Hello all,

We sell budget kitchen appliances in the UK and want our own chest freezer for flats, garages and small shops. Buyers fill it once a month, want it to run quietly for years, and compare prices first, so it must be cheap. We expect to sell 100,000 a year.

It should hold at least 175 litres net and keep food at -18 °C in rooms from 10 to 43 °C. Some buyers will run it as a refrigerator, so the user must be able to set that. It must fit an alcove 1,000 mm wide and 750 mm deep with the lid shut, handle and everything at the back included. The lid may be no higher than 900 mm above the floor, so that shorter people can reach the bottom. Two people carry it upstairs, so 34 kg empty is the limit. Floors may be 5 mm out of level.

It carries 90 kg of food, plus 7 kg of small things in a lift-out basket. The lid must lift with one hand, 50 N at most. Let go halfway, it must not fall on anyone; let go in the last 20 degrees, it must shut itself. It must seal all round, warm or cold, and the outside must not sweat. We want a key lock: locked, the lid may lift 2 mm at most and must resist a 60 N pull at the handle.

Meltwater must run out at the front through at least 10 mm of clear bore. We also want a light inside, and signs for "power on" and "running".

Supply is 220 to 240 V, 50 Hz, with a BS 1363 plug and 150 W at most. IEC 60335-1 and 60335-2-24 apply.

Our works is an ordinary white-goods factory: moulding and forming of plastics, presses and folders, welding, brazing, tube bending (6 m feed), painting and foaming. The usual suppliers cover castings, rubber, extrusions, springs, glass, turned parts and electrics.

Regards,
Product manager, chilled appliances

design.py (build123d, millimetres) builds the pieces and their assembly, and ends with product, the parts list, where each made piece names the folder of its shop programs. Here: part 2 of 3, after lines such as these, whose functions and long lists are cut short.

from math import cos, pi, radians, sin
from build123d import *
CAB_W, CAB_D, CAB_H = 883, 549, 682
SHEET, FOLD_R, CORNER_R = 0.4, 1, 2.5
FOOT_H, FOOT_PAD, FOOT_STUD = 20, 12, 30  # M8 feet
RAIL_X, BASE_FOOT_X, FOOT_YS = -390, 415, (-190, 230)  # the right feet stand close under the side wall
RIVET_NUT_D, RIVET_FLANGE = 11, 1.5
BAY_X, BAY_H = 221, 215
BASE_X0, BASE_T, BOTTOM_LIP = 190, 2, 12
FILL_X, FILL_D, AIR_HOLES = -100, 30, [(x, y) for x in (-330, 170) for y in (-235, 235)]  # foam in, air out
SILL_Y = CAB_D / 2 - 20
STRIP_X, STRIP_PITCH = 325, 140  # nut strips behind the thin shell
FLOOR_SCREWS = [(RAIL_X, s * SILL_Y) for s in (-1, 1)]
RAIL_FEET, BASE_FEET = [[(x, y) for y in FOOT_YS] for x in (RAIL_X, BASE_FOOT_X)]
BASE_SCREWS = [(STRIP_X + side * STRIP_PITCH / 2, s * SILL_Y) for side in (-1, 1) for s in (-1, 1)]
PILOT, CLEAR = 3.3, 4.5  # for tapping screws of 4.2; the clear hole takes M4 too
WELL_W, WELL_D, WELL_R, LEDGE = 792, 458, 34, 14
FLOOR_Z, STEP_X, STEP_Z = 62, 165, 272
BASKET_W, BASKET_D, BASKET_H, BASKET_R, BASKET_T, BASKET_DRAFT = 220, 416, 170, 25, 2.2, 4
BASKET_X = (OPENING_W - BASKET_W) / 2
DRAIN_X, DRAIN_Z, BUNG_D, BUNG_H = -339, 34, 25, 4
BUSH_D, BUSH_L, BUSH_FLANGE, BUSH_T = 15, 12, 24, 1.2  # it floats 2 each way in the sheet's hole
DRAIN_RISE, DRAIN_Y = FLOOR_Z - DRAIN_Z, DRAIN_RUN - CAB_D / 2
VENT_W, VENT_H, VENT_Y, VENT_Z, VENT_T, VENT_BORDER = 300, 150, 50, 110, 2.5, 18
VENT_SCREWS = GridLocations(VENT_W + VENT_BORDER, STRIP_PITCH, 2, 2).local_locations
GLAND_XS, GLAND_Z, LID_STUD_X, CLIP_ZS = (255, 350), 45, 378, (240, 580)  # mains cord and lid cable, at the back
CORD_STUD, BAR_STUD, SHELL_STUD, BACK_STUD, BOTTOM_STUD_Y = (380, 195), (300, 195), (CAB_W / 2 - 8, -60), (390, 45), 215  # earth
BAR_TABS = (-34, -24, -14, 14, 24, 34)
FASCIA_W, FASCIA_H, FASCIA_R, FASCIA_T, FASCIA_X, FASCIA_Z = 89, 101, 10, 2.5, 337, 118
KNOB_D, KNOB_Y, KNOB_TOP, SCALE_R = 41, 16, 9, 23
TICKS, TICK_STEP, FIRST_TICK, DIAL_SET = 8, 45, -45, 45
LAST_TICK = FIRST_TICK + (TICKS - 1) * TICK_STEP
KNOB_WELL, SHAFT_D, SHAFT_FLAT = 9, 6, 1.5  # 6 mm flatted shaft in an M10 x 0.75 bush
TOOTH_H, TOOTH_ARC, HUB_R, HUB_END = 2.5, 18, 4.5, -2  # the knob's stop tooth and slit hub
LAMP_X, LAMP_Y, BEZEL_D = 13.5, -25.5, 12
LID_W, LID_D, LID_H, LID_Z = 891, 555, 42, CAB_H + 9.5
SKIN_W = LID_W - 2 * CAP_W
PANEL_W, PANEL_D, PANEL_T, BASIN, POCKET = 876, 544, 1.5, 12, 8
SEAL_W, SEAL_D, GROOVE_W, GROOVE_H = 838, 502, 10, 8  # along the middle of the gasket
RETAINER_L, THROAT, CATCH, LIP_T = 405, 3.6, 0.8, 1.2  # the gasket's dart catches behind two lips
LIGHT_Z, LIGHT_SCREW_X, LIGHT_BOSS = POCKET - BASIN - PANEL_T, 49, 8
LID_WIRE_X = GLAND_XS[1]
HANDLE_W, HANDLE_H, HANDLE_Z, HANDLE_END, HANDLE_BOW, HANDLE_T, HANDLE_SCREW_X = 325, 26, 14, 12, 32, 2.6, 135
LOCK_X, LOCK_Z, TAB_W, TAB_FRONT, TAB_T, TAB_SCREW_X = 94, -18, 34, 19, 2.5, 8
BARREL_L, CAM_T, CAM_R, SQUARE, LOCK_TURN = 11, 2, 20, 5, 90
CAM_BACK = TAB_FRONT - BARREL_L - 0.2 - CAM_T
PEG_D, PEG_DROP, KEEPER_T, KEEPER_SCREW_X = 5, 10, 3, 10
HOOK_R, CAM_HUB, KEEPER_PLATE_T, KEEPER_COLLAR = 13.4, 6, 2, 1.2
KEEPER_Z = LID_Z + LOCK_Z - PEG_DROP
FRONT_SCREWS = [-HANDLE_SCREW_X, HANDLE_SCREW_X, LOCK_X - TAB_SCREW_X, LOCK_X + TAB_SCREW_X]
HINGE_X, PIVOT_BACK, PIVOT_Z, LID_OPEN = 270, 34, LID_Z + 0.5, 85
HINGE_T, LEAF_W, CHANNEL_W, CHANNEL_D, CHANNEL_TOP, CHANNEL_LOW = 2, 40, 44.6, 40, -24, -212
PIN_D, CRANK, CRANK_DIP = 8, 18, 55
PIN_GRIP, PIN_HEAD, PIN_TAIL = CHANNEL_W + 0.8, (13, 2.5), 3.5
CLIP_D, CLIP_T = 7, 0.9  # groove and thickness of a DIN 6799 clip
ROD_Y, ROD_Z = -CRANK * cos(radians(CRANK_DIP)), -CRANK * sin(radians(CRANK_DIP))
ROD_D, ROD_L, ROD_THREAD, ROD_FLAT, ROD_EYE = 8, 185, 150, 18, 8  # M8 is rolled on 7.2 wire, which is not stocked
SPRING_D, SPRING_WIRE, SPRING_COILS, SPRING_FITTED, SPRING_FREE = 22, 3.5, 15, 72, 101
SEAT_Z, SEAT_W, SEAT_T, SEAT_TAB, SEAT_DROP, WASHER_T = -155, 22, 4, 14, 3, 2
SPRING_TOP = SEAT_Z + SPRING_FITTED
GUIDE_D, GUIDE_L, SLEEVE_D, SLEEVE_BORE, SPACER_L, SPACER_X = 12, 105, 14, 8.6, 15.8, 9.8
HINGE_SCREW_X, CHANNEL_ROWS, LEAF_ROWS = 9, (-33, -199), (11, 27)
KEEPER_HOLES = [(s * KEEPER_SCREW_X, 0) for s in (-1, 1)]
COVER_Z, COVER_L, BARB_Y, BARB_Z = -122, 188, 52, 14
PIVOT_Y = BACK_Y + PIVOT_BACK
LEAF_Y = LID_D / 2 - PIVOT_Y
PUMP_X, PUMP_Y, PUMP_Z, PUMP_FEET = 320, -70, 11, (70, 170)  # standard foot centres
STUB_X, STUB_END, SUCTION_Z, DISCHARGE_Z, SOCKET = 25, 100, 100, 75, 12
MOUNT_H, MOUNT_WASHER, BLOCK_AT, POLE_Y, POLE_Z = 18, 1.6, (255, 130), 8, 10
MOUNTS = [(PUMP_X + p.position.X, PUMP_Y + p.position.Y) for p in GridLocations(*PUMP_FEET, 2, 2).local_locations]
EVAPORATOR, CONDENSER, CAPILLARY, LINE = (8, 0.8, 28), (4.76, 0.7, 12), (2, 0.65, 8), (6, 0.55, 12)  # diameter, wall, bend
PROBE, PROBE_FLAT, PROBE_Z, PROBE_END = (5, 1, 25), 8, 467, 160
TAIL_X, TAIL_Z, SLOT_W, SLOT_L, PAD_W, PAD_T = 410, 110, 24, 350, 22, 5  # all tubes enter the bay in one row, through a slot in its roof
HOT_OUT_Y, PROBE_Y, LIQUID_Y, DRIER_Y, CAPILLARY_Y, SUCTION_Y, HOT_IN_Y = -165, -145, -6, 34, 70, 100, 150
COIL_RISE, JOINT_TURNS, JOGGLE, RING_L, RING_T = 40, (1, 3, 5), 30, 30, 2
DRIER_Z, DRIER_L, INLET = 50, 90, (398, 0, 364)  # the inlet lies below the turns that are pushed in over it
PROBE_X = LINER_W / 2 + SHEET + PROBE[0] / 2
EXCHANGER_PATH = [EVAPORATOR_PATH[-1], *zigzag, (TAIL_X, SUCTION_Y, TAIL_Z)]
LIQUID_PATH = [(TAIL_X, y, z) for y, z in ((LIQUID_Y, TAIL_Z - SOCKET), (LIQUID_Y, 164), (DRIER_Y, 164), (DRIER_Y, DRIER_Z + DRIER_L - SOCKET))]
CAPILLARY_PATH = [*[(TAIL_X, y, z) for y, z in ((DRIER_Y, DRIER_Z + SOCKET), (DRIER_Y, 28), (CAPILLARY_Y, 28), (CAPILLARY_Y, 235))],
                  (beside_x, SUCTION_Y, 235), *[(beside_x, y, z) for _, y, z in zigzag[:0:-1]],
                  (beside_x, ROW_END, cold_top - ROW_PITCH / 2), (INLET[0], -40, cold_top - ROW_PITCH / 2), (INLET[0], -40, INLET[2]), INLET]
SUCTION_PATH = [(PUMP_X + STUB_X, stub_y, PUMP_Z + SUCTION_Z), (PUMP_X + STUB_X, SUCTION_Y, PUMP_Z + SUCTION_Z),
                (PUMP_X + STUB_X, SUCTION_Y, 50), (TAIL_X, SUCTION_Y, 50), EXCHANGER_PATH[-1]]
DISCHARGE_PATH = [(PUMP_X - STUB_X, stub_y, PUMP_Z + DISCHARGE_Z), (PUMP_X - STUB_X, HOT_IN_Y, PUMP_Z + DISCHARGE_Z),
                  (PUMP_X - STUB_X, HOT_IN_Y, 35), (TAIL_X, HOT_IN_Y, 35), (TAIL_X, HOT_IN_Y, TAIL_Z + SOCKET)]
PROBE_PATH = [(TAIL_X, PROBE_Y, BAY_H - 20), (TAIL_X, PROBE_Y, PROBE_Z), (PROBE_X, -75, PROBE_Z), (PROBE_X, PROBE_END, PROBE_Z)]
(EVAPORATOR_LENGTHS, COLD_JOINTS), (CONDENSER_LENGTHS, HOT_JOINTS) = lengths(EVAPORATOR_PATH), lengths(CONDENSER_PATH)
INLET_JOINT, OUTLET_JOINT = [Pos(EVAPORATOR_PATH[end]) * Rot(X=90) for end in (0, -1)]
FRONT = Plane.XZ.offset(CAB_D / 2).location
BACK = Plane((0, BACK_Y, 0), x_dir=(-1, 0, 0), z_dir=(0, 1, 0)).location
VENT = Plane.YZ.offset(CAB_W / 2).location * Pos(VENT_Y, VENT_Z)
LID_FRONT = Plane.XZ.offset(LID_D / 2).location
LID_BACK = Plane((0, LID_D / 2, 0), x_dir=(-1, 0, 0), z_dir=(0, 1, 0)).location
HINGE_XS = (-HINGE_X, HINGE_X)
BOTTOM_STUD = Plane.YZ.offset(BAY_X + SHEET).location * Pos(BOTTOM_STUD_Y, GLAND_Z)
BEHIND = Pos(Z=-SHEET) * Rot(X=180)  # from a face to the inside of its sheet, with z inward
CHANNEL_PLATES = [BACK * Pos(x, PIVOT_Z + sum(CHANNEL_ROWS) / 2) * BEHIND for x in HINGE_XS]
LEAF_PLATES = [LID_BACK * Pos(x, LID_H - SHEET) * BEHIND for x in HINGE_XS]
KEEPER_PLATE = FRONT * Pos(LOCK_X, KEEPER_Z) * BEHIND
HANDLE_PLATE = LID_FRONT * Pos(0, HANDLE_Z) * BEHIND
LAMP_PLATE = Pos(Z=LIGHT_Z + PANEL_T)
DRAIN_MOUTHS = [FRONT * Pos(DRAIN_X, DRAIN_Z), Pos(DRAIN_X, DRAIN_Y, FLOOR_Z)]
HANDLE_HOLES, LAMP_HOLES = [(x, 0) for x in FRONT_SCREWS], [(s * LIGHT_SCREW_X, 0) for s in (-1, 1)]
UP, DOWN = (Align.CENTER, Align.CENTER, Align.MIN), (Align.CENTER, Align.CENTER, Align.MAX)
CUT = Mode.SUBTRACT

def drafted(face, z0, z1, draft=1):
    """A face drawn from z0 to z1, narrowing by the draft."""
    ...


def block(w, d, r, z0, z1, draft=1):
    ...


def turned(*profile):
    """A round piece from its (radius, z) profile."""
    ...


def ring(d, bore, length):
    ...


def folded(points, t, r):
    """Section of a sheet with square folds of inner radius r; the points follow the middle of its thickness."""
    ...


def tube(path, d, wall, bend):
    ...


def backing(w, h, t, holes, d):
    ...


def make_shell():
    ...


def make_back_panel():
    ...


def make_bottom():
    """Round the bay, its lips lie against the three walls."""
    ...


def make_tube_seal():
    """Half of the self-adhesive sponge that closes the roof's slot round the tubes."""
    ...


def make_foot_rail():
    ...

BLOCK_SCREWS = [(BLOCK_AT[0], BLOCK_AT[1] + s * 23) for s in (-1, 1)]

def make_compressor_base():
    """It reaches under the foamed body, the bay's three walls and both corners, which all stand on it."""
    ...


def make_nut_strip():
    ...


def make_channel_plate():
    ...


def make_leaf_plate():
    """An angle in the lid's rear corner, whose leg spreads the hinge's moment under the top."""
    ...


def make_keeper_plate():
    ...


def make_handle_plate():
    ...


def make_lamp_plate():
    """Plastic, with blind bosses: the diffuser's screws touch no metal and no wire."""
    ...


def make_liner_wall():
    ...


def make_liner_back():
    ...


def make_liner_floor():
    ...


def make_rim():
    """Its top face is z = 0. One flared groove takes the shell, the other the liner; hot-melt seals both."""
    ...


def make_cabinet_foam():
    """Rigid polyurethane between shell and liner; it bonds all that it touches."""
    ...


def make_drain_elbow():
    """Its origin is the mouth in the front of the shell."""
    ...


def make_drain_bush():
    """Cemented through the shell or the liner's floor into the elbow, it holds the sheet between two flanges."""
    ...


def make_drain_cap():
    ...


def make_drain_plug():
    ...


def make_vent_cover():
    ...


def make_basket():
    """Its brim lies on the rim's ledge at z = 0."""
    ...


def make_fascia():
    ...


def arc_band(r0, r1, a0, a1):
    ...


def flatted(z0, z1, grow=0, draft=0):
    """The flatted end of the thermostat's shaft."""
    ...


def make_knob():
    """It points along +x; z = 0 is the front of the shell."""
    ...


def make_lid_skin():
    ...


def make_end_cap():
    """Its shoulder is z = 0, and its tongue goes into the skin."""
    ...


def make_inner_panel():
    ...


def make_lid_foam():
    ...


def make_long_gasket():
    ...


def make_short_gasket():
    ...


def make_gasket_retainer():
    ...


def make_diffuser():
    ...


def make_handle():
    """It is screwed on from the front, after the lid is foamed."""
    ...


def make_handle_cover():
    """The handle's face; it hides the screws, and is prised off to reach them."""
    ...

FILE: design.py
def tab_body(inset):
    top = HANDLE_Z - LOCK_Z + 9
    with BuildSketch() as outline:
        Circle(TAB_W / 2 - inset)
        Rectangle(TAB_W - 2 * inset, top - inset, align=(Align.CENTER, Align.MIN))
    return drafted(outline.sketch, 0, TAB_FRONT - inset)


def screw_well(grow):
    """The recess for the lock housing's two screws, which the handle hides."""
    return Pos(0, HANDLE_Z - LOCK_Z) * block(28.6 + 2 * grow, 13 + 2 * grow, 2, TAB_FRONT, HANDLE_T - grow)


def make_lock_housing():
    """Its origin is the lock's axis on the front of the lid."""
    with BuildPart() as housing:
        add(tab_body(0))
        fillet(housing.edges().group_by(Axis.Z)[-1], 1.5)
        add(tab_body(TAB_T - 0.5) & block(60, 47, 0, 0, TAB_FRONT - TAB_T), mode=CUT)
        with Locations((0, -LOCK_Z - 29)):  # room for the rim and the cam
            add(block(60, 60, 0, 0, TAB_FRONT - 8.5), mode=CUT)
        add(screw_well(0), mode=CUT)
        with Locations(*[(s * TAB_SCREW_X, HANDLE_Z - LOCK_Z) for s in (-1, 1)]):
            Hole(CLEAR / 2)
        add(barrel(0.1, 0, TAB_FRONT), mode=CUT)
    return housing.part


def barrel(play, z0, z1):
    """A cam lock's M12 x 1 body with two flats."""
    with BuildSketch() as section:
        Circle(6 + play)
        Rectangle(10.6 + 2 * play, 14, mode=Mode.INTERSECT)
    return drafted(section.sketch, z0, z1, 0)


def make_cam():
    """Unlocked, its hook points left; a quarter turn brings it under the peg, and its ramp draws a high lid down."""
    heel, tip, ramp = 122, 215, 198
    with BuildPart() as cam:
        with BuildSketch() as outline:
            add(arc_band(3, CAM_R, heel, tip))
            fillet(outline.vertices().sort_by_distance((0, 0, 0))[-2:], 2)
            with BuildLine():
                throat = CenterArc((0, 0), (CAM_HUB + HOOK_R) / 2, 270 - LOCK_TURN, 60, mode=Mode.PRIVATE)
            Circle(CAM_HUB)
            SlotArc(throat, HOOK_R - CAM_HUB, mode=CUT)
            Polygon(*[Vector(r, 0).rotate(Axis.Z, a) for r, a in ((HOOK_R - 0.1, ramp), (HOOK_R + 2.2, tip + 1), (PEG_DROP, tip))], align=None, mode=CUT)
            Rectangle(SQUARE + 0.1, SQUARE + 0.1, mode=CUT)
        extrude(amount=CAM_T)
    return cam.part


def make_keeper():
    with BuildPart() as keeper:
        with BuildSketch():
            SlotCenterToCenter(2 * KEEPER_SCREW_X, 11)
            with Locations(*KEEPER_HOLES):
                Circle(1.7, mode=CUT)
        extrude(amount=KEEPER_T)
        with Locations((0, 0, KEEPER_T)):
            Cone(PEG_D / 2 + 0.12, PEG_D / 2 - 0.08, 9.5, align=UP)
        fillet(keeper.edges().group_by(Axis.Z)[-1], 1)
    return keeper.part


# ---- Hinges: the origin is on the pivot, y points backward ----

def u_section(width, y0, y1):
    x, y = (width - HINGE_T) / 2, y0 + HINGE_T / 2
    return folded([(-x, y1), (-x, y), (x, y), (x, y1)], HINGE_T, HINGE_T)


def make_hinge_channel():
    ear, heel = CRANK + 8.5, 10
    with BuildPart() as channel:
        with BuildSketch(Plane.XY.offset(CHANNEL_LOW)):
            add(u_section(CHANNEL_W, -PIVOT_BACK, heel))
        extrude(amount=ear - CHANNEL_LOW)
        with BuildSketch(Plane.YZ):
            Circle(ear)
            Polygon((-ear, 0), (-ear, CHANNEL_TOP), (-PIVOT_BACK, CHANNEL_TOP), (-PIVOT_BACK, CHANNEL_LOW), (CHANNEL_D - PIVOT_BACK, CHANNEL_LOW),
                    (CHANNEL_D - PIVOT_BACK, CHANNEL_TOP), (heel, -12), (heel, 0), align=None)
            Circle(PIN_D / 2 + 0.1, mode=CUT)
            with BuildLine():  # the rod pin stops the lid at the top of this slot
                swing = CenterArc((0, 0), CRANK, 180 + CRANK_DIP - LID_OPEN + 1, LID_OPEN + 5, mode=Mode.PRIVATE)
            SlotArc(swing, PIN_D + 0.6, mode=CUT)
            for width, lift in ((SEAT_W, SEAT_DROP), (SEAT_TAB, 0)):  # the seat slides in above, and drops into the notch
                with Locations((ROD_Y, SEAT_Z - SEAT_T / 2 + 0.2 + lift)):
                    Rectangle(width + 0.4, SEAT_T + 0.4, mode=CUT)
            with Locations(*[(BARB_Z - 2.6 - PIVOT_BACK, COVER_Z + s * BARB_Y) for s in (-1, 1)]):
                Rectangle(6, 11, mode=CUT)
        extrude(amount=CHANNEL_W, both=True, mode=Mode.INTERSECT)
        with BuildSketch(Plane.XZ), Locations(*[(s * HINGE_SCREW_X, z) for s in (-1, 1) for z in CHANNEL_ROWS]):
            SlotOverall(8, 5.4, rotation=90)  # slots, to seat the lid
        extrude(amount=PIVOT_BACK, mode=CUT)
    return channel.part


def make_hinge_leaf():
    low, top, web = LEAF_ROWS[0] - 8, LEAF_ROWS[1] + 8, LEAF_Y + 2 * HINGE_T
    with BuildPart() as leaf:
        with BuildSketch(Plane.XY.offset(CHANNEL_TOP)):
            add(u_section(LEAF_W, LEAF_Y, 10))
        extrude(amount=top - CHANNEL_TOP)
        with BuildSketch(Plane.YZ):
            Polygon((LEAF_Y, top), (LEAF_Y, low), (web + 1, low), (ROD_Y - 8, ROD_Z), (0, 0), (6, 5.5), (web + 10, top), align=None)
            SlotCenterPoint((ROD_Y / 2, ROD_Z / 2), (0, 0), PIN_D + 9)
            with Locations((0, 0), (ROD_Y, ROD_Z)):
                Circle(PIN_D / 2 + 0.1, mode=CUT)
        extrude(amount=LEAF_W, both=True, mode=Mode.INTERSECT)
        with BuildSketch(Plane.XZ), Locations(*[(s * HINGE_SCREW_X, z) for s in (-1, 1) for z in LEAF_ROWS]):
            Circle(2.7)
        extrude(amount=PIVOT_BACK, mode=CUT)
    return leaf.part


def make_spring_seat():
    """Its shoulders lie between the channel's cheeks, and its tabs in their notches."""
    with BuildPart() as seat:
        with BuildSketch():
            RectangleRounded(CHANNEL_W - 2 * HINGE_T - 0.4, SEAT_W, 2)
            RectangleRounded(CHANNEL_W + 1, SEAT_TAB, 1)
            Circle(GUIDE_D / 2 + 0.3, mode=CUT)
        extrude(amount=SEAT_T)
    return seat.part


def make_hinge_pin():
    r, head, groove, end = PIN_D / 2, PIN_HEAD[0] / 2, -PIN_GRIP - CLIP_T - 0.05, -PIN_GRIP - PIN_TAIL
    return turned((0, PIN_HEAD[1]), (head - 0.5, PIN_HEAD[1]), (head, PIN_HEAD[1] - 0.5), (head, 0), (r, 0),
                  (r, -PIN_GRIP), (CLIP_D / 2, -PIN_GRIP), (CLIP_D / 2, groove), (r, groove), (r, end), (0, end))


def make_hinge_rod():
    """Its origin is the eye; the thread is M8."""
    neck, tip = ROD_EYE - ROD_FLAT, ROD_EYE - ROD_L
    with BuildPart() as rod:
        with BuildSketch(Plane.XY.offset(neck)) as flat:
            Rectangle(0.4 * ROD_D, 1.96 * ROD_D)
        with BuildSketch(Plane.XY.offset(neck - 1.2 * ROD_D)):
            Circle(ROD_D / 2)
        loft()
        extrude(flat.sketch, amount=ROD_FLAT)
        with Locations((0, 0, tip)):
            Cylinder(ROD_D / 2, neck - 1.2 * ROD_D - tip, align=UP)
        Cylinder(PIN_D / 2 + 0.1, ROD_D, rotation=(0, 90, 0), mode=CUT)
    return rod.part


def make_spring():
    return ring(SPRING_D, SPRING_D - 2 * SPRING_WIRE, SPRING_FITTED)

def make_spring_guide():
    """It guides the spring, and keeps the rod's thread off the seat."""
    return ring(GUIDE_D, ROD_D - 0.08, GUIDE_L)


def make_spacer():
    return ring(SLEEVE_D, SLEEVE_BORE, SPACER_L)


def barb_windows():
    with BuildPart() as windows, GridLocations(CHANNEL_W - 0.9, 2 * BARB_Y, 2, 2):
        add(block(2.7, 11, 0, CHANNEL_D + 2, BARB_Z, 0.6))
    return windows.part


def cover_body(inset):
    with BuildPart() as body, Locations((0, inset)):
        add(block(CHANNEL_W + 5.4 - 2 * inset, COVER_L, 0, 2, CHANNEL_D + 2 - inset, 0.6))
    return body.part

def make_hinge_cover():
    """z = 0 is the back of the cabinet; it is open toward the pivot."""
    x = CHANNEL_W / 2
    with BuildPart() as cover:
        add(cover_body(0))
        fillet(cover.edges().group_by(Axis.Z)[-1], 1)
        add(cover_body(2), mode=CUT)
        add(barb_windows(), mode=CUT)
        with BuildSketch(Plane.XZ.offset(BARB_Y)):  # the barbs' sloping backs take up the tolerance
            Polygon((x + 1.1, BARB_Z - 6), (x + 1.1, BARB_Z + 0.9), (x - 0.7, BARB_Z), (x - 0.7, BARB_Z - 0.8), align=None)
            mirror(about=Plane.YZ)
        add(extrude(amount=5, both=True).mirror(Plane.XZ))
    return cover.part


# ---- Tubes ----

def make_evaporator_inlet():
    return tube(EVAPORATOR_LENGTHS[0], *EVAPORATOR)


def make_evaporator_turns():
    return tube(EVAPORATOR_LENGTHS[1], *EVAPORATOR)


def make_evaporator_outlet():
    return tube(EVAPORATOR_LENGTHS[2], *EVAPORATOR)


def make_condenser_inlet():
    return tube(CONDENSER_LENGTHS[0], *CONDENSER)


def make_condenser_turns():
    return tube(CONDENSER_LENGTHS[1], *CONDENSER)


def make_condenser_outlet():
    return tube(CONDENSER_LENGTHS[2], *CONDENSER)


def make_capillary():
    return tube(CAPILLARY_PATH, *CAPILLARY)


def make_exchanger():
    """The suction tube in the foam; the capillary soldered along it warms the vapour and cools the liquid."""
    return tube(EXCHANGER_PATH, *LINE)


def make_suction_line():
    return tube(SUCTION_PATH, *LINE)


def make_discharge_line():
    return tube(DISCHARGE_PATH, *LINE)


def make_liquid_line():
    return tube(LIQUID_PATH, *LINE)


def make_probe_guide():
    """The thermostat's pocket: its last leg lies on the liner between two turns, and its end is pressed shut."""
    d, wall, bend = PROBE
    wide, neck = pi * (d - wall) / 2 + wall, PROBE_END - PROBE_FLAT - 1.2 * d
    flat, round_ = [Plane((PROBE_X, y, PROBE_Z), x_dir=(1, 0, 0), z_dir=(0, 1, 0)) for y in (PROBE_END - PROBE_FLAT, neck)]
    with BuildPart() as guide:
        for inset, mode in ((0, Mode.ADD), (wall - 0.05, CUT)):
            with BuildSketch(flat):
                Rectangle(2 * (wall - inset), wide - 2 * inset)
            with BuildSketch(round_):
                Circle(d / 2 - inset)
            loft(mode=mode)
        with Locations(flat):
            Box(2 * wall, wide, PROBE_FLAT, align=UP)
        add(tube([*PROBE_PATH[:-1], round_.origin], *PROBE))
    return guide.part


def make_mount_sleeve():
    return ring(10, 7, MOUNT_H)


# ---- Bought parts ----

def screw(d, length, head, height):
    with BuildPart() as piece:
        Cylinder(head / 2, height, align=UP)
        fillet(piece.edges().group_by(Axis.Z)[-1], height / 2)
        Cylinder(d / 2, length, align=DOWN)
        with Locations((0, 0, height)), PolarLocations(0, 2, 0, 180):
            Box(d, d / 5, height, mode=CUT)
    return piece.part


def nut(d, flats, height):
    with BuildPart() as piece:
        with BuildSketch():
            RegularPolygon(flats / 2, 6, major_radius=False)
            Circle(d / 2, mode=CUT)
        extrude(amount=height)
    return piece.part


def make_compressor():
    """z = 0 is the underside of its feet; the stubs take 6 mm tube."""
    with BuildPart() as pump:
        with BuildSketch(Plane.XY.offset(2)):
            SlotOverall(150, 128, rotation=90)
        extrude(amount=152)
        fillet(pump.edges().group_by(Axis.Z)[-1], 44)
        fillet(pump.edges().group_by(Axis.Z)[0], 35)
        with BuildSketch(Plane.XY.offset(86)):  # weld seam
            SlotOverall(156, 134, rotation=90)
        extrude(amount=5)
        add(backing(PUMP_FEET[0] + 30, PUMP_FEET[1] + 30, 3, GridLocations(*PUMP_FEET, 2, 2).local_locations, 16))
        with Locations(*[Pos(x, STUB_END, z) * Rot(X=90) for x, z in ((STUB_X, SUCTION_Z), (-STUB_X, DISCHARGE_Z))]):
            Cylinder(4, 35, align=UP)
            Cylinder(LINE[0] / 2 + 0.05, SOCKET, align=UP, mode=CUT)
            Cylinder(2.5, 45, align=UP, mode=CUT)
        with Locations(Pos(0, STUB_END + 15, 55) * Rot(X=90)):  # charging stub, pinched shut
            Cylinder(3, 45, align=UP)
        with Locations(Pos(0, -70, 60) * Rot(X=90)):  # terminal seat with its three pins
            Cylinder(15, 8, align=UP)
            with PolarLocations(7, 3, 90):
                Cylinder(1.15, 18, align=UP)
        with Locations((30, -68, 55)):  # earth tab
            Box(0.8, 20, 6.3)
    return pump.part


def make_start_relay():
    with BuildPart() as relay:
        add(block(44, 44, 5, 0, 30, 0))
        with PolarLocations(7, 3, 90):
            Cylinder(1.15, 10, align=UP, mode=CUT)
        with Locations((-8, 0, 30), (8, 0, 30)):
            Box(0.8, 6.3, 8, align=UP)
    return relay.part


def make_mount():
    return turned((5, 0), (13, 0), (13, PUMP_Z), (8, PUMP_Z), (8, PUMP_Z + 3), (10, PUMP_Z + 3), (9, MOUNT_H), (5, MOUNT_H))


def make_drier():
    """Its inlet is z = 0."""
    a, b = LINE[0] / 2 + 0.05, CAPILLARY[0] / 2 + 0.05
    return turned((a, 0), (4, 0), (4, 12), (9.5, 22), (9.5, DRIER_L - 22), (2.2, DRIER_L - 10), (2.2, DRIER_L), (b, DRIER_L),
                  (b, DRIER_L - 12), (8.8, DRIER_L - 23), (8.8, 23), (a, 13))


def press_ring(lower, upper):
    """It joins the tube below z = 0 to the one above; each is given by its sizes."""
    h, a, b = RING_L / 2, lower[0] / 2, upper[0] / 2
    with BuildPart() as connector:
        Cylinder(a + RING_T, RING_L)
        Cylinder(a, h, align=DOWN, mode=CUT)
        Cylinder(b, h, align=UP, mode=CUT)
    return connector.part


def make_thermostat():
    with BuildPart() as thermostat:
        add(block(32, 42, 2, 0, -30, 0))
        Cylinder(5, 8, align=UP)
        Cylinder(SHAFT_D / 2 + 0.05, 20, mode=CUT)
        with Locations((-9, -10, -30), (9, -10, -30), (0, 12, -30)):  # 6.3 mm tabs: live, switched, earth
            Box(0.8, 6.3, 9, align=DOWN)
    return thermostat.part


def make_knob_ring():
    return Pos(Z=HUB_END) * turned((HUB_R, 0), (HUB_R + 0.5, 0), (HUB_R + 0.5, 4), (HUB_R + 0.04, 4))


def make_thermostat_shaft():
    with BuildPart() as shaft:
        with Locations((0, 0, -2.5)):
            Cylinder(SHAFT_D / 2, KNOB_WELL + 9.5, align=DOWN)
        add(flatted(-2.5, KNOB_TOP - 2))
    return shaft.part


def make_bezel():
    return turned((4, -9), (5, -9), (5, 0), (BEZEL_D / 2, 0), (BEZEL_D / 2, 0.6), (4, 1.4))


def make_lamp():
    with BuildPart() as lamp:
        add(turned((0, -22), (4, -22), (4, 2.5), (0, 2.5)))
        fillet(lamp.edges().group_by(Axis.Z)[-1], 1.5)
        with Locations((-2, 0, -22), (2, 0, -22)):
            Box(0.5, 2.8, 7, align=DOWN)
    return lamp.part


def make_lock_body():
    with BuildPart() as body:
        add(turned((0, 0), (8, 0), (8, 0.8), (7, 1.5), (0, 1.5)))
        add(barrel(0, 0, -BARREL_L))
        Hole(4.05)
    return body.part


def make_lock_plug():
    back = -BARREL_L - 0.2
    with BuildPart() as plug:
        add(turned((0, 1.5), (4, 1.5), (4, back), (0, back)))
        add(block(SQUARE, SQUARE, 0.5, back, back - CAM_T + 0.1, 0))
        Box(6, 1.4, 14, mode=CUT)  # keyway
        with Locations((0, 0, back - CAM_T)):
            Cylinder(1.5, 6, align=UP, mode=CUT)
    return plug.part


def make_key():
    with BuildPart() as key:
        with BuildSketch():
            Circle(10)
            with Locations((11, 0)):
                Rectangle(16, 5.8)
            with Locations((-5, 0)):
                Circle(2, mode=CUT)
        extrude(amount=1.2)
    return key.part


def make_terminal_block():
    with BuildPart() as terminals:
        add(backing(22, 58, 3, [(0, y - BLOCK_AT[1]) for _, y in BLOCK_SCREWS], CLEAR))
        Box(22, 34, 16, align=UP)
        with Locations((0, -POLE_Y, POLE_Z), (0, POLE_Y, POLE_Z)):
            Box(16, 6, 10, align=UP, mode=CUT)
    return terminals.part


def make_gland():
    with BuildPart() as gland:
        add(turned((0, -8), (6, -8), (6, 5.5), (8.3, 5.5), (8.3, 17), (6, 22), (0, 22)))
        add(nut(12, 15, 3.5))
        Hole(3.3)
    return gland.part


def make_earth_bar():
    with BuildPart() as bar:
        add(backing(2 * BAR_TABS[-1] + 8, 12, 0.8, [(0, 0)], 4.3))
        with Locations(*[(x, 0) for x in BAR_TABS]):
            Box(0.8, 6.3, 9, align=UP)
    return bar.part


def make_fill_plug():
    r = FILL_D / 2
    return turned((0, -1), (r + 2, -1), (r + 2, 0), (r, 0), (r, SHEET + 0.1), (r + 0.5, SHEET + 0.1), (r - 0.5, 3), (r - 1.5, 3), (r - 1.2, 0), (0, 0))


def make_pin_clip():
    with BuildPart() as clip:
        add(ring(2 * CLIP_D, CLIP_D, CLIP_T))
        Box(CLIP_D, 0.84 * CLIP_D, 2 * CLIP_T, align=(Align.MIN, Align.CENTER, Align.CENTER), mode=CUT)
    return clip.part


def make_cable_clip():
    with BuildPart() as clip:
        Box(20, 20, 1.5, align=UP)
        Box(9, 8, 9, align=UP)
        with Locations((0, 0, 4.5)):
            Cylinder(2.5, 8, rotation=(90, 0, 0), mode=CUT)
    return clip.part


def make_foot():
    return turned((0, 0), (18, 0), (18, 7), (8, FOOT_PAD), (4, FOOT_PAD), (4, FOOT_PAD + FOOT_STUD), (0, FOOT_PAD + FOOT_STUD))


def make_rivet_nut():
    # setting raises a bulge behind the plate
    return turned((4, -RIVET_FLANGE), (7.5, -RIVET_FLANGE), (7.5, 0), (RIVET_NUT_D / 2, 0), (RIVET_NUT_D / 2, 12), (4, 12))


def make_mains_plug():
    """Pins to BS 1363."""
    with BuildPart() as plug:
        add(block(50, 48, 10, 0, 22, 0))
        with Locations((-11.1, -11.1, 22), (11.1, -11.1, 22)):
            Box(6.35, 4, 17.7, align=UP)
        with Locations((0, 11.1, 22)):
            Box(4, 8, 22.7, align=UP)
    return plug.part


if __name__ == "__main__":
    cab = Pos(Z=FOOT_H)
    lid = cab * Pos(Z=LID_Z)
    fascia = cab * FRONT * Pos(FASCIA_X, FASCIA_Z)
    dial = fascia * Pos(0, KNOB_Y)
    lamps = [fascia * Pos(s * LAMP_X, LAMP_Y, FASCIA_T) for s in (-1, 1)]
    lock = lid * LID_FRONT * Pos(LOCK_X, LOCK_Z)
    keeper = cab * FRONT * Pos(LOCK_X, KEEPER_Z)
    light = lid * Pos(Z=LIGHT_Z) * Rot(X=180)
    pump = cab * Pos(PUMP_X, PUMP_Y, PUMP_Z)
    relay = pump * Pos(0, -78, 60) * Rot(X=90)
    basket = cab * Pos(BASKET_X, 0, CAB_H - LEDGE)
    glands = [cab * BACK * Pos(-x, GLAND_Z) for x in GLAND_XS] + [lid * LID_BACK * Pos(-LID_WIRE_X, LID_H / 2)]
    clips = [cab * BACK * Pos(-LID_WIRE_X, z) for z in CLIP_ZS]
    strips = [cab * Pos(STRIP_X, s * SILL_Y, SHEET) for s in (-1, 1)]
    strips += [cab * VENT * Pos(s * (VENT_W + VENT_BORDER) / 2, 0) * BEHIND * Rot(Z=90) for s in (-1, 1)]
    studs = [cab * Pos(*CORD_STUD), cab * Pos(*SHELL_STUD, SHEET), cab * BACK * Pos(-BACK_STUD[0], BACK_STUD[1]) * BEHIND,
             lid * LID_BACK * Pos(-LID_STUD_X, LID_H / 2) * BEHIND, cab * BOTTOM_STUD, cab * Pos(*BAR_STUD)]
    sockets = [cab * Pos(*p, z) for feet, z in ((RAIL_FEET, 2 * SHEET), (BASE_FEET, -BASE_T)) for p in feet]
    grooves = [lid * Rot(Z=a) * Pos(s * (RETAINER_L + 1) / 2, -SEAL_D / 2, -PANEL_T) for a in (0, 180) for s in (-1, 1)]
    grooves += [lid * Rot(Z=a) * Pos(0, -SEAL_W / 2, -PANEL_T) for a in (-90, 90)]
    terminals = cab * Pos(*BLOCK_AT)
    live, neutral = [terminals * Pos(0, s * POLE_Y, POLE_Z) for s in (-1, 1)]
    mains = Pos(120, CAB_D / 2 + 70)
    hinges = [cab * Pos(x, PIVOT_Y, PIVOT_Z) for x in HINGE_XS]
    rods = [h * Pos(0, ROD_Y) for h in hinges]
    pins = [h * Pos(PIN_GRIP / 2, y, z) * Rot(Y=90) for y, z in ((0, 0), (ROD_Y, ROD_Z)) for h in hinges]
    under, backward = Rot(X=180), Rot(X=-90)
    tapper, m5, lamp = screw(4.2, 9.5, 8, 3.5), screw(5, 10, 9.5, 3.7), make_lamp()
    bezel, panel_nut = make_bezel(), nut(10, 16, 5)

    def copies(piece, places):
        return [place * piece for place in places]

    assembly = Compound(children=[
        cab * make_shell(),  # Shell-1
        cab * make_back_panel(),  # Back panel-1
        cab * make_bottom(),  # Bottom-1
        cab * Pos(FILL_X, 0, SHEET) * make_fill_plug(),  # Fill plug-1
        *copies(make_tube_seal(), [cab * Pos(TAIL_X, 0, BAY_H - PAD_T / 2) * Rot(Y=a) for a in (180, 0)]),  # Tube seal
        cab * Pos(RAIL_X, 0, 2 * SHEET) * make_foot_rail(),  # Foot rail-1
        *copies(tapper, [cab * Pos(*p) * under for p in FLOOR_SCREWS]),  # Floor screw
        *copies(make_nut_strip(), strips),  # Nut strip
        *copies(make_channel_plate(), [cab * p for p in CHANNEL_PLATES]),  # Channel plate
        cab * KEEPER_PLATE * make_keeper_plate(),  # Keeper plate-1
        cab * make_liner_wall(),  # Liner wall-1
        cab * make_liner_back(),  # Liner back-1
        cab * make_liner_floor(),  # Liner floor-1
        cab * Pos(Z=CAB_H) * make_rim(),  # Rim-1
        cab * make_cabinet_foam(),  # Cabinet foam-1
        cab * Pos(DRAIN_X, -CAB_D / 2, DRAIN_Z) * make_drain_elbow(),  # Drain elbow-1
        *copies(make_drain_bush(), [cab * p for p in DRAIN_MOUTHS]),  # Drain bush
        cab * DRAIN_MOUTHS[0] * Pos(Z=BUSH_T) * make_drain_cap(),  # Drain cap-1
        cab * DRAIN_MOUTHS[1] * Pos(Z=BUSH_T) * make_drain_plug(),  # Drain plug-1
        cab * VENT * make_vent_cover(),  # Vent cover-1
        *copies(tapper, [cab * VENT * p * Pos(Z=VENT_T) for p in VENT_SCREWS]),  # Vent screw
        *copies(make_foot(), [Pos(place.position.X, place.position.Y) for place in sockets]),  # Foot
        *copies(make_rivet_nut(), sockets),  # Rivet nut
        *copies(nut(8, 13, 4), [place * Pos(Z=-RIVET_FLANGE) * under for place in sockets]),  # Foot nut
        basket * make_basket(),  # Basket-1
        basket * Pos(Z=BASKET_T - BASKET_H) * make_key(),  # Key-1
        cab * make_evaporator_inlet(),  # Evaporator inlet-1
        *copies(make_evaporator_turns(), [cab, cab * Pos(Z=2 * COIL_RISE)]),  # Evaporator turns
        cab * make_evaporator_outlet(),  # Evaporator outlet-1
        cab * make_condenser_inlet(),  # Condenser inlet-1
        *copies(make_condenser_turns(), [cab, cab * Pos(Z=2 * COIL_RISE)]),  # Condenser turns
        cab * make_condenser_outlet(),  # Condenser outlet-1
        cab * make_capillary(),  # Capillary-1
        cab * make_exchanger(),  # Exchanger-1
        cab * make_suction_line(),  # Suction line-1
        cab * make_discharge_line(),  # Discharge line-1
        cab * make_liquid_line(),  # Liquid line-1
        *copies(press_ring(EVAPORATOR, EVAPORATOR), [cab * p for p in COLD_JOINTS]),  # Evaporator connector
        *copies(press_ring(CONDENSER, CONDENSER), [cab * p for p in HOT_JOINTS]),  # Condenser connector
        cab * INLET_JOINT * press_ring(EVAPORATOR, CAPILLARY),  # Inlet connector-1
        cab * OUTLET_JOINT * press_ring(EVAPORATOR, LINE),  # Suction connector-1
        cab * Pos(SUCTION_PATH[-1]) * press_ring(LINE, LINE),  # Line connector-1
        cab * Pos(TAIL_X, DRIER_Y, DRIER_Z + DRIER_L) * under * make_drier(),  # Drier-1
        cab * make_probe_guide(),  # Probe guide-1
        cab * make_compressor_base(),  # Compressor base-1

        *copies(tapper, [cab * Pos(*p, -BASE_T) * under for p in BASE_SCREWS]),  # Base screw
        pump * make_compressor(),  # Compressor-1
        relay * make_start_relay(),  # Start relay-1
        *copies(make_mount(), [cab * Pos(*p) for p in MOUNTS]),  # Rubber mount
        *copies(make_mount_sleeve(), [cab * Pos(*p) for p in MOUNTS]),  # Mount sleeve
        *copies(ring(18, 6.4, MOUNT_WASHER), [cab * Pos(*p, MOUNT_H) for p in MOUNTS]),  # Mount washer
        *copies(screw(6, 30, 10, 6), [cab * Pos(*p, -BASE_T) * under for p in MOUNTS]),  # Mount bolt
        *copies(nut(6, 10, 7), [cab * Pos(*p, MOUNT_H + MOUNT_WASHER) for p in MOUNTS]),  # Mount nut
        terminals * make_terminal_block(),  # Terminal block-1
        *copies(block(16, 6, 0, 0, 3, 0), [live, neutral]),  # Terminal
        *copies(tapper, [cab * Pos(*p, 3) for p in BLOCK_SCREWS]),  # Block screw

        *copies(screw(4, 10, 8, 3.1), [place * Pos(Z=-t) * under for place, t in zip(studs, [BASE_T, BASE_T + SHEET, *3 * [SHEET], BASE_T])]),  # Earth screw
        *copies(ring(9, 4.3, 0.8), studs[:5]),  # Earth terminal
        studs[5] * make_earth_bar(),  # Earth bar-1
        *copies(nut(4, 7, 5), [place * Pos(Z=0.8) for place in studs]),  # Earth nut
        *copies(make_gland(), glands),  # Cord gland
        *copies(nut(12, 18, 6), [place * BEHIND for place in glands]),  # Gland nut
        *copies(make_cable_clip(), clips),  # Cable clip
        mains * make_mains_plug(),  # Mains plug-1
        fascia * make_fascia(),  # Fascia-1
        dial * Pos(Z=-KNOB_WELL - 2) * make_thermostat(),  # Thermostat-1
        dial * Rot(Z=DIAL_SET) * make_thermostat_shaft(),  # Thermostat shaft-1
        dial * Pos(Z=-KNOB_WELL) * panel_nut,  # Thermostat nut-1
        dial * Rot(Z=DIAL_SET) * make_knob(),  # Knob-1
        dial * make_knob_ring(),  # Knob ring-1
        lamps[0] * bezel,  # Power bezel-1
        lamps[1] * bezel,  # Running bezel-1
        *copies(panel_nut, [place * Pos(Z=-FASCIA_T) * under for place in lamps]),  # Bezel nut
        lamps[0] * lamp,  # Power lamp-1
        lamps[1] * lamp,  # Running lamp-1
        lid * make_lid_skin(),  # Lid skin-1
        *copies(make_end_cap(), [lid * Rot(Z=a) * Plane.YZ.offset(SKIN_W / 2).location for a in (180, 0)]),  # End cap
        *copies(make_leaf_plate(), [lid * p for p in LEAF_PLATES]),  # Leaf plate
        lid * HANDLE_PLATE * make_handle_plate(),  # Handle plate-1
        lid * LAMP_PLATE * make_lamp_plate(),  # Lamp plate-1
        lid * make_inner_panel(),  # Inner panel-1
        lid * make_lid_foam(),  # Lid foam-1
        *copies(make_gasket_retainer(), grooves),  # Gasket retainer
        *copies(make_long_gasket(), [lid * Rot(Z=a) * Pos(0, -SEAL_D / 2, -PANEL_T) for a in (0, 180)]),  # Long gasket
        *copies(make_short_gasket(), [lid * Rot(Z=a) * Pos(0, -SEAL_W / 2, -PANEL_T) for a in (-90, 90)]),  # Short gasket
        light * block(70, 18, 2, 0, 5, 0),  # Lid lamp-1
        light * make_diffuser(),  # Diffuser-1
        *copies(screw(2.9, 9.5, 5.5, 2.4), [light * Pos(*p, 2) for p in LAMP_HOLES]),  # Diffuser screw
        lid * LID_FRONT * Pos(0, HANDLE_Z) * make_handle(),  # Handle-1
        lid * LID_FRONT * Pos(0, HANDLE_Z) * make_handle_cover(),  # Handle cover-1
        lock * make_lock_housing(),  # Lock housing-1
        *copies(screw(4.2, 13, 8, 3.5), [lid * LID_FRONT * Pos(x, HANDLE_Z, HANDLE_T) for x in FRONT_SCREWS]),  # Handle screw
        lock * Pos(Z=TAB_FRONT) * make_lock_body(),  # Lock body-1
        lock * Pos(Z=TAB_FRONT) * make_lock_plug(),  # Lock plug-1
        lock * Pos(Z=TAB_FRONT - TAB_T - 6) * nut(12, 18, 6),  # Lock nut-1
        lock * Pos(Z=CAM_BACK) * make_cam(),  # Cam-1
        lock * Pos(Z=CAM_BACK - 0.5) * ring(7, 3.2, 0.5),  # Cam washer-1
        lock * Pos(Z=CAM_BACK - 0.5) * under * screw(3, 6, 5.6, 2.4),  # Cam screw-1
        keeper * make_keeper(),  # Keeper-1
        *copies(screw(3, 8, 5.6, 2.4), [keeper * Pos(*p, KEEPER_T) for p in KEEPER_HOLES]),  # Keeper screw
        *copies(make_hinge_channel(), hinges),  # Hinge channel
        *copies(make_hinge_leaf(), hinges),  # Hinge leaf
        *copies(make_hinge_pin(), pins),  # Hinge pin
        *copies(make_pin_clip(), [place * Pos(Z=-PIN_GRIP - CLIP_T) for place in pins]),  # Pin clip
        *copies(make_spacer(), [r * Pos(s * SPACER_X, 0, ROD_Z) * Rot(Y=90) * Pos(Z=-SPACER_L / 2) for r in rods for s in (-1, 1)]),  # Spacer
        *copies(make_hinge_rod(), [r * Pos(Z=ROD_Z) for r in rods]),  # Hinge rod
        *copies(nut(8, 13, 9.2), [r * Pos(Z=SPRING_TOP + WASHER_T) for r in rods]),  # Preload nut
        *copies(ring(24, 8.4, WASHER_T), [r * Pos(Z=SPRING_TOP) for r in rods]),  # Spring washer
        *copies(make_spring_guide(), [r * Pos(Z=SPRING_TOP - GUIDE_L) for r in rods]),  # Spring guide
        *copies(make_spring(), [r * Pos(Z=SEAT_Z) for r in rods]),  # Spring
        *copies(make_spring_seat(), [r * Pos(Z=SEAT_Z - SEAT_T) for r in rods]),  # Spring seat
        *copies(m5, [h * Pos(s * HINGE_SCREW_X, HINGE_T - PIVOT_BACK, z) * backward for h in hinges for s in (-1, 1) for z in CHANNEL_ROWS]),  # Channel screw
        *copies(m5, [h * Pos(s * HINGE_SCREW_X, LEAF_Y + HINGE_T, z) * backward for h in hinges for s in (-1, 1) for z in LEAF_ROWS]),  # Leaf screw
        *copies(make_hinge_cover(), [cab * BACK * Pos(-x, PIVOT_Z + COVER_Z) for x in HINGE_XS]),  # Hinge cover
    ])

    def made(material, finish, *names, **more):
        return {name: {"folder": name.lower().replace(" ", "_"), "material": material, "finish": finish, **more} for name in names}

    def bought(what, finish, material, **more):
        return {"bought": what, "finish": finish, "material": material, **more}

    def thread(male, d, pitch, z0, z1):
        return [{"male": male, "d": d, "pitch": pitch, "from": [0, 0, z0], "to": [0, 0, z1]}]

    def each(name, *numbers):
        return [f"{name}-{n}" for n in numbers]

    def join(kind, first, *others):
        return [[first, other, kind] for other in others]

    def put(names, way, travel):
        return {"put": [names] if isinstance(names, str) else names, "from": way, "travel": travel}

    def at(place, *point):
        return list((place * Pos(*point)).position)

    def wire(d, finish, *points):
        """Each point: a frame of reference, a place in it, the heading, and the body if it moves."""
        return {"d": d, "finish": finish, "through": [[(body or ["frame"])[0], at(place, *point), way] for place, point, way, *body in points]}

    def loom(z):
        return [(cab, (BAY_X + 15, y, z), NY) for y in (80, -170)]

    def tab(n):
        return studs[5], (BAR_TABS[n], 0, 9), Z

    X, Y, Z, NX, NY, NZ = [1, 0, 0], [0, 1, 0], [0, 0, 1], [-1, 0, 0], [0, -1, 0], [0, 0, -1]
    PAINT, GREY, WHITE, ZINC = "#d4d4d4 paint", "#d4d4d4 plastic", "white plastic", "zinc steel"
    GALVANISED, LOCK = "galvanised steel DX51D", "wafer cam lock M12x1 x 11 with key"
    THERMOSTAT = "capillary thermostat 250 V 6 A, -24 to +10 C, with friction cam"
    TERMINALS = "shrouded terminal block 250 V 16 A, 2 poles"
    POWER, RUNNING = [f"neon panel indicator M10 x 0.75, 230 V 0.3 W with resistor, {colour}" for colour in ("blue", "orange")]
    two, four = (1, 2), (1, 2, 3, 4)
    evaporator, condenser = [[f"{name} inlet-1", *each(f"{name} turns", *two), f"{name} outlet-1"] for name in ("Evaporator", "Condenser")]
    retainers = each("Gasket retainer", *range(1, 7))
    probe = FilletPolyline(*PROBE_PATH, radius=PROBE[2]).wire()
    stat = dial * Pos(Z=-KNOB_WELL - 41)
    cord_end, cable_start = [(place, (0, 0, -25), way) for place, way in zip(glands, (NY, Y))]
    cable_end = (glands[2], (0, 0, -11), NY, "lid")
    LIVE, SWITCHED, NEUTRAL, EARTH = "brown rubber", "black rubber", "blue rubber", "green rubber"

    def earth_parts(n):
        return [f"Earth screw-{n}", f"Earth terminal-{n}" if n < 6 else "Earth bar-1", f"Earth nut-{n}"]

    def moves(name, *path):
        return {"put": [name], "path": list(path)}

    def earth_steps(n, inward, *onward):
        head, *inside = earth_parts(n)
        return [put(head, [-v for v in inward], 12), *[moves(name, list(Vector(inward) * (50 if onward else 12)), *onward) for name in inside]]

    def coil_group(name, parts, joint):
        """Each length is pushed into the ring on the one below."""
        along = Plane(joint).z_dir
        steps = [put(parts[0], Z, 10)]
        for n, part in enumerate(parts[1:], 1):
            steps += [put(f"{name} connector-{n}", list(along), RING_L), moves(part, list(along * 16), [0, 0, 760])]
        return {"group": name.lower(), "steps": steps}

    def hinge_steps(n):
        rod = [put(f"Hinge rod-{n}", Z, 10), *[put(f"{name}-{n}", NZ, 140) for name in ("Preload nut", "Spring washer", "Spring guide")]]
        # a hinge is built and screwed on open, where its spring is nearly slack and both rows of screws lie clear
        return [{"group": f"rod {n}", "steps": rod},
                {"group": f"hinge {n}", "steps": [
                    put(f"Hinge channel-{n}", Z, 10), moves(f"Spring seat-{n}", [0, 0, SEAT_DROP + 0.2], [60, 0, 0]), put(f"Spring-{n}", Y, 40),
                    put(f"@rod {n}", Z, 230), put(each("Spacer", 2 * n - 1, 2 * n), Y, 40), put(f"Hinge leaf-{n}", Z, 60),
                    put(each("Hinge pin", n, n + 2), X, 60), put(each("Pin clip", n, n + 2), Z, 12)]},
                put(f"@hinge {n}", Y, 60),
                put(each("Channel screw", *range(4 * n - 3, 4 * n + 1)) + each("Leaf screw", *range(4 * n - 3, 4 * n + 1)), Y, 50),
                put(f"Hinge cover-{n}", Y, 50)]

    product = {
        "name": "Chest freezer",
        "yearly": 100000,
        "pieces": {
            **made("steel DC01", PAINT, "Shell", "Back panel", "Lid skin"),  # the coil is painted before it is cut and folded
            **made(GALVANISED, ZINC, "Bottom", "Foot rail", "Nut strip", "Compressor base"),
            **made(GALVANISED, ZINC, "Channel plate", "Leaf plate", "Keeper plate", "Handle plate"),
            **made("aluminium 3003-H14", "aluminium", "Liner wall", "Liner back", "Liner floor"),  # embossed sheet
            **made("aluminium 3003-H14", "aluminium", "Evaporator inlet", "Evaporator turns", "Evaporator outlet"),
            **made("ABS", GREY, "Rim", "End cap", "Handle", "Handle cover", "Knob", "Hinge cover", "Drain elbow", "Drain bush"),
            **made("ABS V0", GREY, "Fascia", "Vent cover", "Lamp plate"),
            **made("PC-ABS", "#bcbcbc plastic", "Lock housing"),
            **made("TPE", GREY, "Drain cap"),
            **made("PP", WHITE, "Basket"),
            **made("HDPE", WHITE, "Spring guide", "Spacer"),
            **made("PVC", WHITE, "Probe guide"),
            **made("HIPS", WHITE, "Inner panel", "Gasket retainer"),
            **made("PS", "clear", "Diffuser"),
            **made("foam", "#e8dca8 plastic", "Cabinet foam", "Lid foam"),  # rigid polyurethane of 35 kg/m3
            **made("foam", "black rubber", "Tube seal"),
            **made("TPE", "#8c8c8c rubber", "Long gasket", "Short gasket"),
            **made("silicone", "#d4d4d4 rubber", "Drain plug"),
            **made("copper", "copper", "Capillary", "Exchanger", "Suction line", "Discharge line", "Liquid line"),
            **made(GALVANISED, ZINC, "Condenser inlet", "Condenser turns", "Condenser outlet"),  # zinc-coated steel refrigeration tube
            **made("mild steel S235", ZINC, "Mount sleeve"),
            **made("structural steel S355", ZINC, "Hinge channel", "Hinge leaf", "Spring seat"),
            **made("cold-heading steel C10C", ZINC, "Hinge rod", "Hinge pin"),
            **made("spring steel", "blackened steel", "Spring"),
            **made("structural steel S355", "blackened steel", "Cam"),
            **made("zinc", "zinc", "Keeper"),
            **{name: {"bought": "TAPPING 4.2x9.5"} for name in ("Floor screw", "Base screw", "Vent screw", "Block screw")},
            **{name: {"bought": "ISO7045 M5x10"} for name in ("Channel screw", "Leaf screw")},
            "Cam screw": {"bought": "ISO7045 M3x6"},  # with a patch of thread locker
            "Keeper screw": {"bought": "ISO7045 M3x8"},
            "Mount washer": bought("ISO7093 M6 large washer", ZINC, "steel", grams=3),
            "Spring washer": bought("ISO7093 M8 large washer", ZINC, "steel", grams=6),
            "Handle screw": {"bought": "TAPPING 4.2x13"},
            "Diffuser screw": {"bought": "TAPPING 2.9x9.5"},
            "Mount bolt": {"bought": "ISO4762 M6x30"},
            "Earth screw": {"bought": "ISO7045 M4x10"},
            "Pin clip": {"bought": "DIN6799 7"},
            "Cam washer": {"bought": "ISO7089 M3"},
            "Foot nut": {"bought": "ISO4035 M8"},
            "Earth nut": {"bought": "ISO10511 M4"},
            "Mount nut": {"bought": "ISO7040 M6"},
            "Preload nut": {"bought": "ISO7040 M8"},  # sets the lid's balance
            "Lock nut": {"bought": "ISO4035 M12x1"},
            "Gland nut": {"bought": "ISO4035 M12x1.5"},
            **{name: {"bought": "ISO4035 M10x0.75"} for name in ("Thermostat nut", "Bezel nut")},
            "Cord gland": {"bought": "GLAND M12"},
            "Foot": bought("levelling foot M8 x 30 on a steel stud, pad 36", "black plastic", "PA6", grams=25, threads=thread(True, 8, 1.25, FOOT_PAD, FOOT_PAD + FOOT_STUD)),
            "Rivet nut": bought("knurled rivet nut M8 for an 11 mm hole", ZINC, "steel", grams=6, threads=thread(False, 8, 1.25, 3, 12)),
            "Compressor": bought("hermetic compressor R600a 230 V 120 W", "black paint", "steel", grams=6500),
            "Start relay": bought("PTC start relay 230 V with overload protector and cover", "black plastic", "PBT-GF30 V0", grams=60),
            "Rubber mount": bought("compressor rubber grommet 16", "black rubber", "rubber", grams=7),
            "Drier": bought("filter drier 19 x 90, 6 to 2 mm", "copper", "copper", grams=35),
            **{f"{name} connector": bought(f"press-ring tube connector {sizes}", metal, metal, grams=grams) for name, sizes, metal, grams in (
                ("Evaporator", "8 to 8", "aluminium", 5), ("Condenser", "4.76 to 4.76", "brass", 10), ("Line", "6 to 6", "brass", 12),
                ("Inlet", "8 to 2, with shrink sleeve", "aluminium", 7), ("Suction", "8 to 6, with shrink sleeve", "aluminium", 6))},
            "Thermostat": bought(THERMOSTAT, ZINC, "steel", grams=70, threads=thread(True, 10, 0.75, 0, 8)),
            "Thermostat shaft": bought(THERMOSTAT, "brass", "brass", grams=6),
            "Knob ring": bought("spring steel compression ring, a clip for a 9 mm knob hub", "blackened steel", "spring steel", grams=0.4),
            **{name: bought(unit, "black plastic", "PA6", grams=0.4, threads=thread(True, 10, 0.75, 0, -9))
               for name, unit in (("Power bezel", POWER), ("Running bezel", RUNNING))},
            "Power lamp": bought(POWER, "#1e8fd8 plastic", "PC", grams=2),
            "Running lamp": bought(RUNNING, "#e8845a plastic", "PC", grams=2),
            "Lid lamp": bought("sealed LED lamp module 230 V 1 W with tilt switch", WHITE, "PC V0", grams=10),
            "Terminal block": bought(TERMINALS, WHITE, "PA6 V0", grams=14),
            "Terminal": bought(TERMINALS, "brass", "brass", grams=2),
            "Earth terminal": bought("serrated ring terminal M4", "brass", "brass", grams=0.4),  # its teeth cut through the paint
            "Earth bar": bought("earth tab strip, 6 tabs of 6.3 mm, M4 hole", "brass", "brass", grams=8),
            "Fill plug": bought("snap-in blanking plug for a 30 mm hole", WHITE, "LDPE", grams=1.2),
            "Cable clip": bought("self-adhesive cable clip for 5 mm", WHITE, "PA6", grams=1),
            "Mains plug": bought("earthed mains plug BS 1363 250 V with 5 A fuse", WHITE, "PVC", grams=50),
            "Lock body": bought(LOCK, "blackened steel", "zinc", grams=6, threads=thread(True, 12, 1, 0, -BARREL_L)),
            "Lock plug": bought(LOCK, "blackened steel", "zinc", grams=4, threads=thread(False, 3, 0.5, -BARREL_L - 2.1, 3.8 - BARREL_L)),
            "Key": bought("key of the cam lock", "nickel", "brass", grams=4),
        },
        "bodies": {
            "frame": ["Shell-1"],
            "lid": ["Lid skin-1", "Handle plate-1", "Lamp plate-1", "Inner panel-1", "Lid foam-1", "Lid lamp-1", "Diffuser-1", "Handle-1", "Handle cover-1",
                    "Lock housing-1", "Lock body-1", "Lock nut-1", "Cord gland-3", "Gland nut-3", *earth_parts(4), *retainers,
                    *each("Hinge pin", 3, 4), *each("Pin clip", 3, 4), *each("Spacer", *four),  # captive, but free to turn in the leaves
                    *each("Handle screw", *four), *each("Leaf screw", *range(1, 9)),
                    *[f"{name}-{n}" for n in two for name in ("End cap", "Leaf plate", "Long gasket", "Short gasket", "Diffuser screw", "Hinge leaf")]],
            **{f"rod {n}": [f"{name}-{n}" for name in ("Hinge rod", "Preload nut", "Spring washer", "Spring guide")] for n in two},
            "cam": ["Lock plug-1", "Cam-1", "Cam washer-1", "Cam screw-1"],
            "knob": ["Thermostat shaft-1", "Knob-1", "Knob ring-1"],
            "basket": ["Basket-1", "Key-1"],
            "drain cap": ["Drain cap-1"],
            "drain plug": ["Drain plug-1"],
        },
        "joins": [
            ["Back panel-1", "Shell-1", "crimp"],  # lock seams
            *join("glue", "Liner wall-1", "Liner back-1", "Liner floor-1"),  # sealant fills the laps; foil tape backs it at corners and reliefs
            *join("glue", "Bottom-1", "Shell-1", "Back panel-1", *each("Tube seal", *two)),  # butyl tape along the lips keeps the foam in
            ["Fill plug-1", "Bottom-1", "snap"],
            # the next four lines are tape, which holds until foam or screws do; over the tubes it is aluminium foil
            *join("glue", "Liner wall-1", *evaporator, "Probe guide-1"),
            *join("glue", "Shell-1", *condenser, "Keeper plate-1", *each("Nut strip", 1, 3, 4)),
            *join("glue", "Back panel-1", *each("Channel plate", *two), "Nut strip-2"),
            *join("glue", "Lid skin-1", *each("Leaf plate", *two), "Handle plate-1"),
            *join("glue", "Inner panel-1", "Lamp plate-1", *retainers),  # solvent cement
            *join("glue", "Back panel-1", *each("Cable clip", *two)),
            *join("crimp", "Foot rail-1", *each("Rivet nut", *two)),
            *join("crimp", "Compressor base-1", *each("Rivet nut", 3, 4)),
            *join("overmould", "Cabinet foam-1", "Shell-1", "Back panel-1", "Bottom-1", "Liner wall-1", "Liner back-1", "Liner floor-1", "Rim-1",
                  "Drain elbow-1", "Probe guide-1"),
            *join("glue", "Drain elbow-1", *each("Drain bush", *two)),  # solvent cement; butyl mastic seals the flanges to the sheets
            ["Handle cover-1", "Handle-1", "glue"],  # double-sided tape; its pegs locate it
            *join("overmould", "Lid foam-1", "Lid skin-1", "Inner panel-1", *each("End cap", *two)),
            *join("press", "Lid skin-1", *each("End cap", *two)),  # this only locates them for foaming
            *[[a, b, "weld"] for a in each("Long gasket", *two) for b in each("Short gasket", *two)],  # hot-plate welded mitres
            *[[strip, retainer, "snap"] for strip, retainer in zip(each("Long gasket", 1, 1, 2, 2) + each("Short gasket", *two), retainers)],
            ["Lid lamp-1", "Inner panel-1", "glue"],
            *join("crimp", "Inlet connector-1", evaporator[0], "Capillary-1"),
            *join("crimp", "Suction connector-1", evaporator[-1], "Exchanger-1"),  # both joints of aluminium to copper lie dry in the foam
            *join("crimp", "Line connector-1", "Exchanger-1", "Suction line-1"),
            *[[f"{name} connector-{n}", part, "crimp"] for name, parts in (("Evaporator", evaporator), ("Condenser", condenser))
              for n in (1, 2, 3) for part in parts[n - 1:n + 1]],
            ["Capillary-1", "Exchanger-1", "solder"],
            # these six are torch brazed with silver alloy: two on the bench, four in the open side window
            *join("solder", "Compressor-1", "Suction line-1", "Discharge line-1"),
            [condenser[0], "Discharge line-1", "solder"], [condenser[-1], "Liquid line-1", "solder"],
            *join("solder", "Drier-1", "Liquid line-1", "Capillary-1"),
            *join("snap", "Compressor-1", *each("Rubber mount", *four)),
            ["Start relay-1", "Compressor-1", "press"],
            ["Fascia-1", "Shell-1", "snap"],

            ["Knob-1", "Thermostat shaft-1", "press"], ["Knob ring-1", "Knob-1", "clamp"],
            *[[f"Hinge cover-{n}", f"Hinge channel-{n}", "snap"] for n in two],
            *[[f"Pin clip-{n}", f"Hinge pin-{n}", "snap"] for n in four],
            *[[f"Spring guide-{n}", f"Hinge rod-{n}", "press"] for n in two],
            ["Key-1", "Basket-1", "rests"],
        ],

        "joints": [
            {"name": "lid", "type": "hinge", "on": "frame", "moves": "lid", "at": at(hinges[0], 0, 0, 0), "axis": NX, "range": [0, LID_OPEN]},
            *[{"name": f"rod {n}", "type": "hinge", "on": "lid", "moves": f"rod {n}", "at": at(rods[n - 1], 0, 0, ROD_Z), "axis": X,
               "range": [0, LID_OPEN + 2]} for n in two],  # they follow the lid, and its stops end their swing
            {"name": "lock", "type": "hinge", "on": "lid", "moves": "cam", "at": at(lock, 0, 0, 0), "axis": NY, "range": [0, LOCK_TURN],
             "holds_by": ["Lock plug-1", "Lock body-1"]},  # the lock's own stops end its turn
            {"name": "dial", "type": "hinge", "on": "frame", "moves": "knob", "at": at(dial, 0, 0, 0), "axis": NY,
             "range": [FIRST_TICK - DIAL_SET, LAST_TICK - DIAL_SET], "holds_by": ["Thermostat shaft-1", "Thermostat-1"]},
            {"name": "basket", "type": "slide", "on": "frame", "moves": "basket", "at": at(basket, 0, 0, 0), "axis": NX,
             "range": [0, 2 * BASKET_X], "lifts_off": True},
            {"name": "drain cap", "type": "slide", "on": "frame", "moves": "drain cap", "at": at(cab * FRONT, DRAIN_X, DRAIN_Z, 0), "axis": NY,
             "range": [0, 30], "loose": True},
            {"name": "drain plug", "type": "slide", "on": "frame", "moves": "drain plug", "at": at(cab, DRAIN_X, DRAIN_Y, FLOOR_Z), "axis": Z,
             "range": [0, 30], "loose": True},
        ],
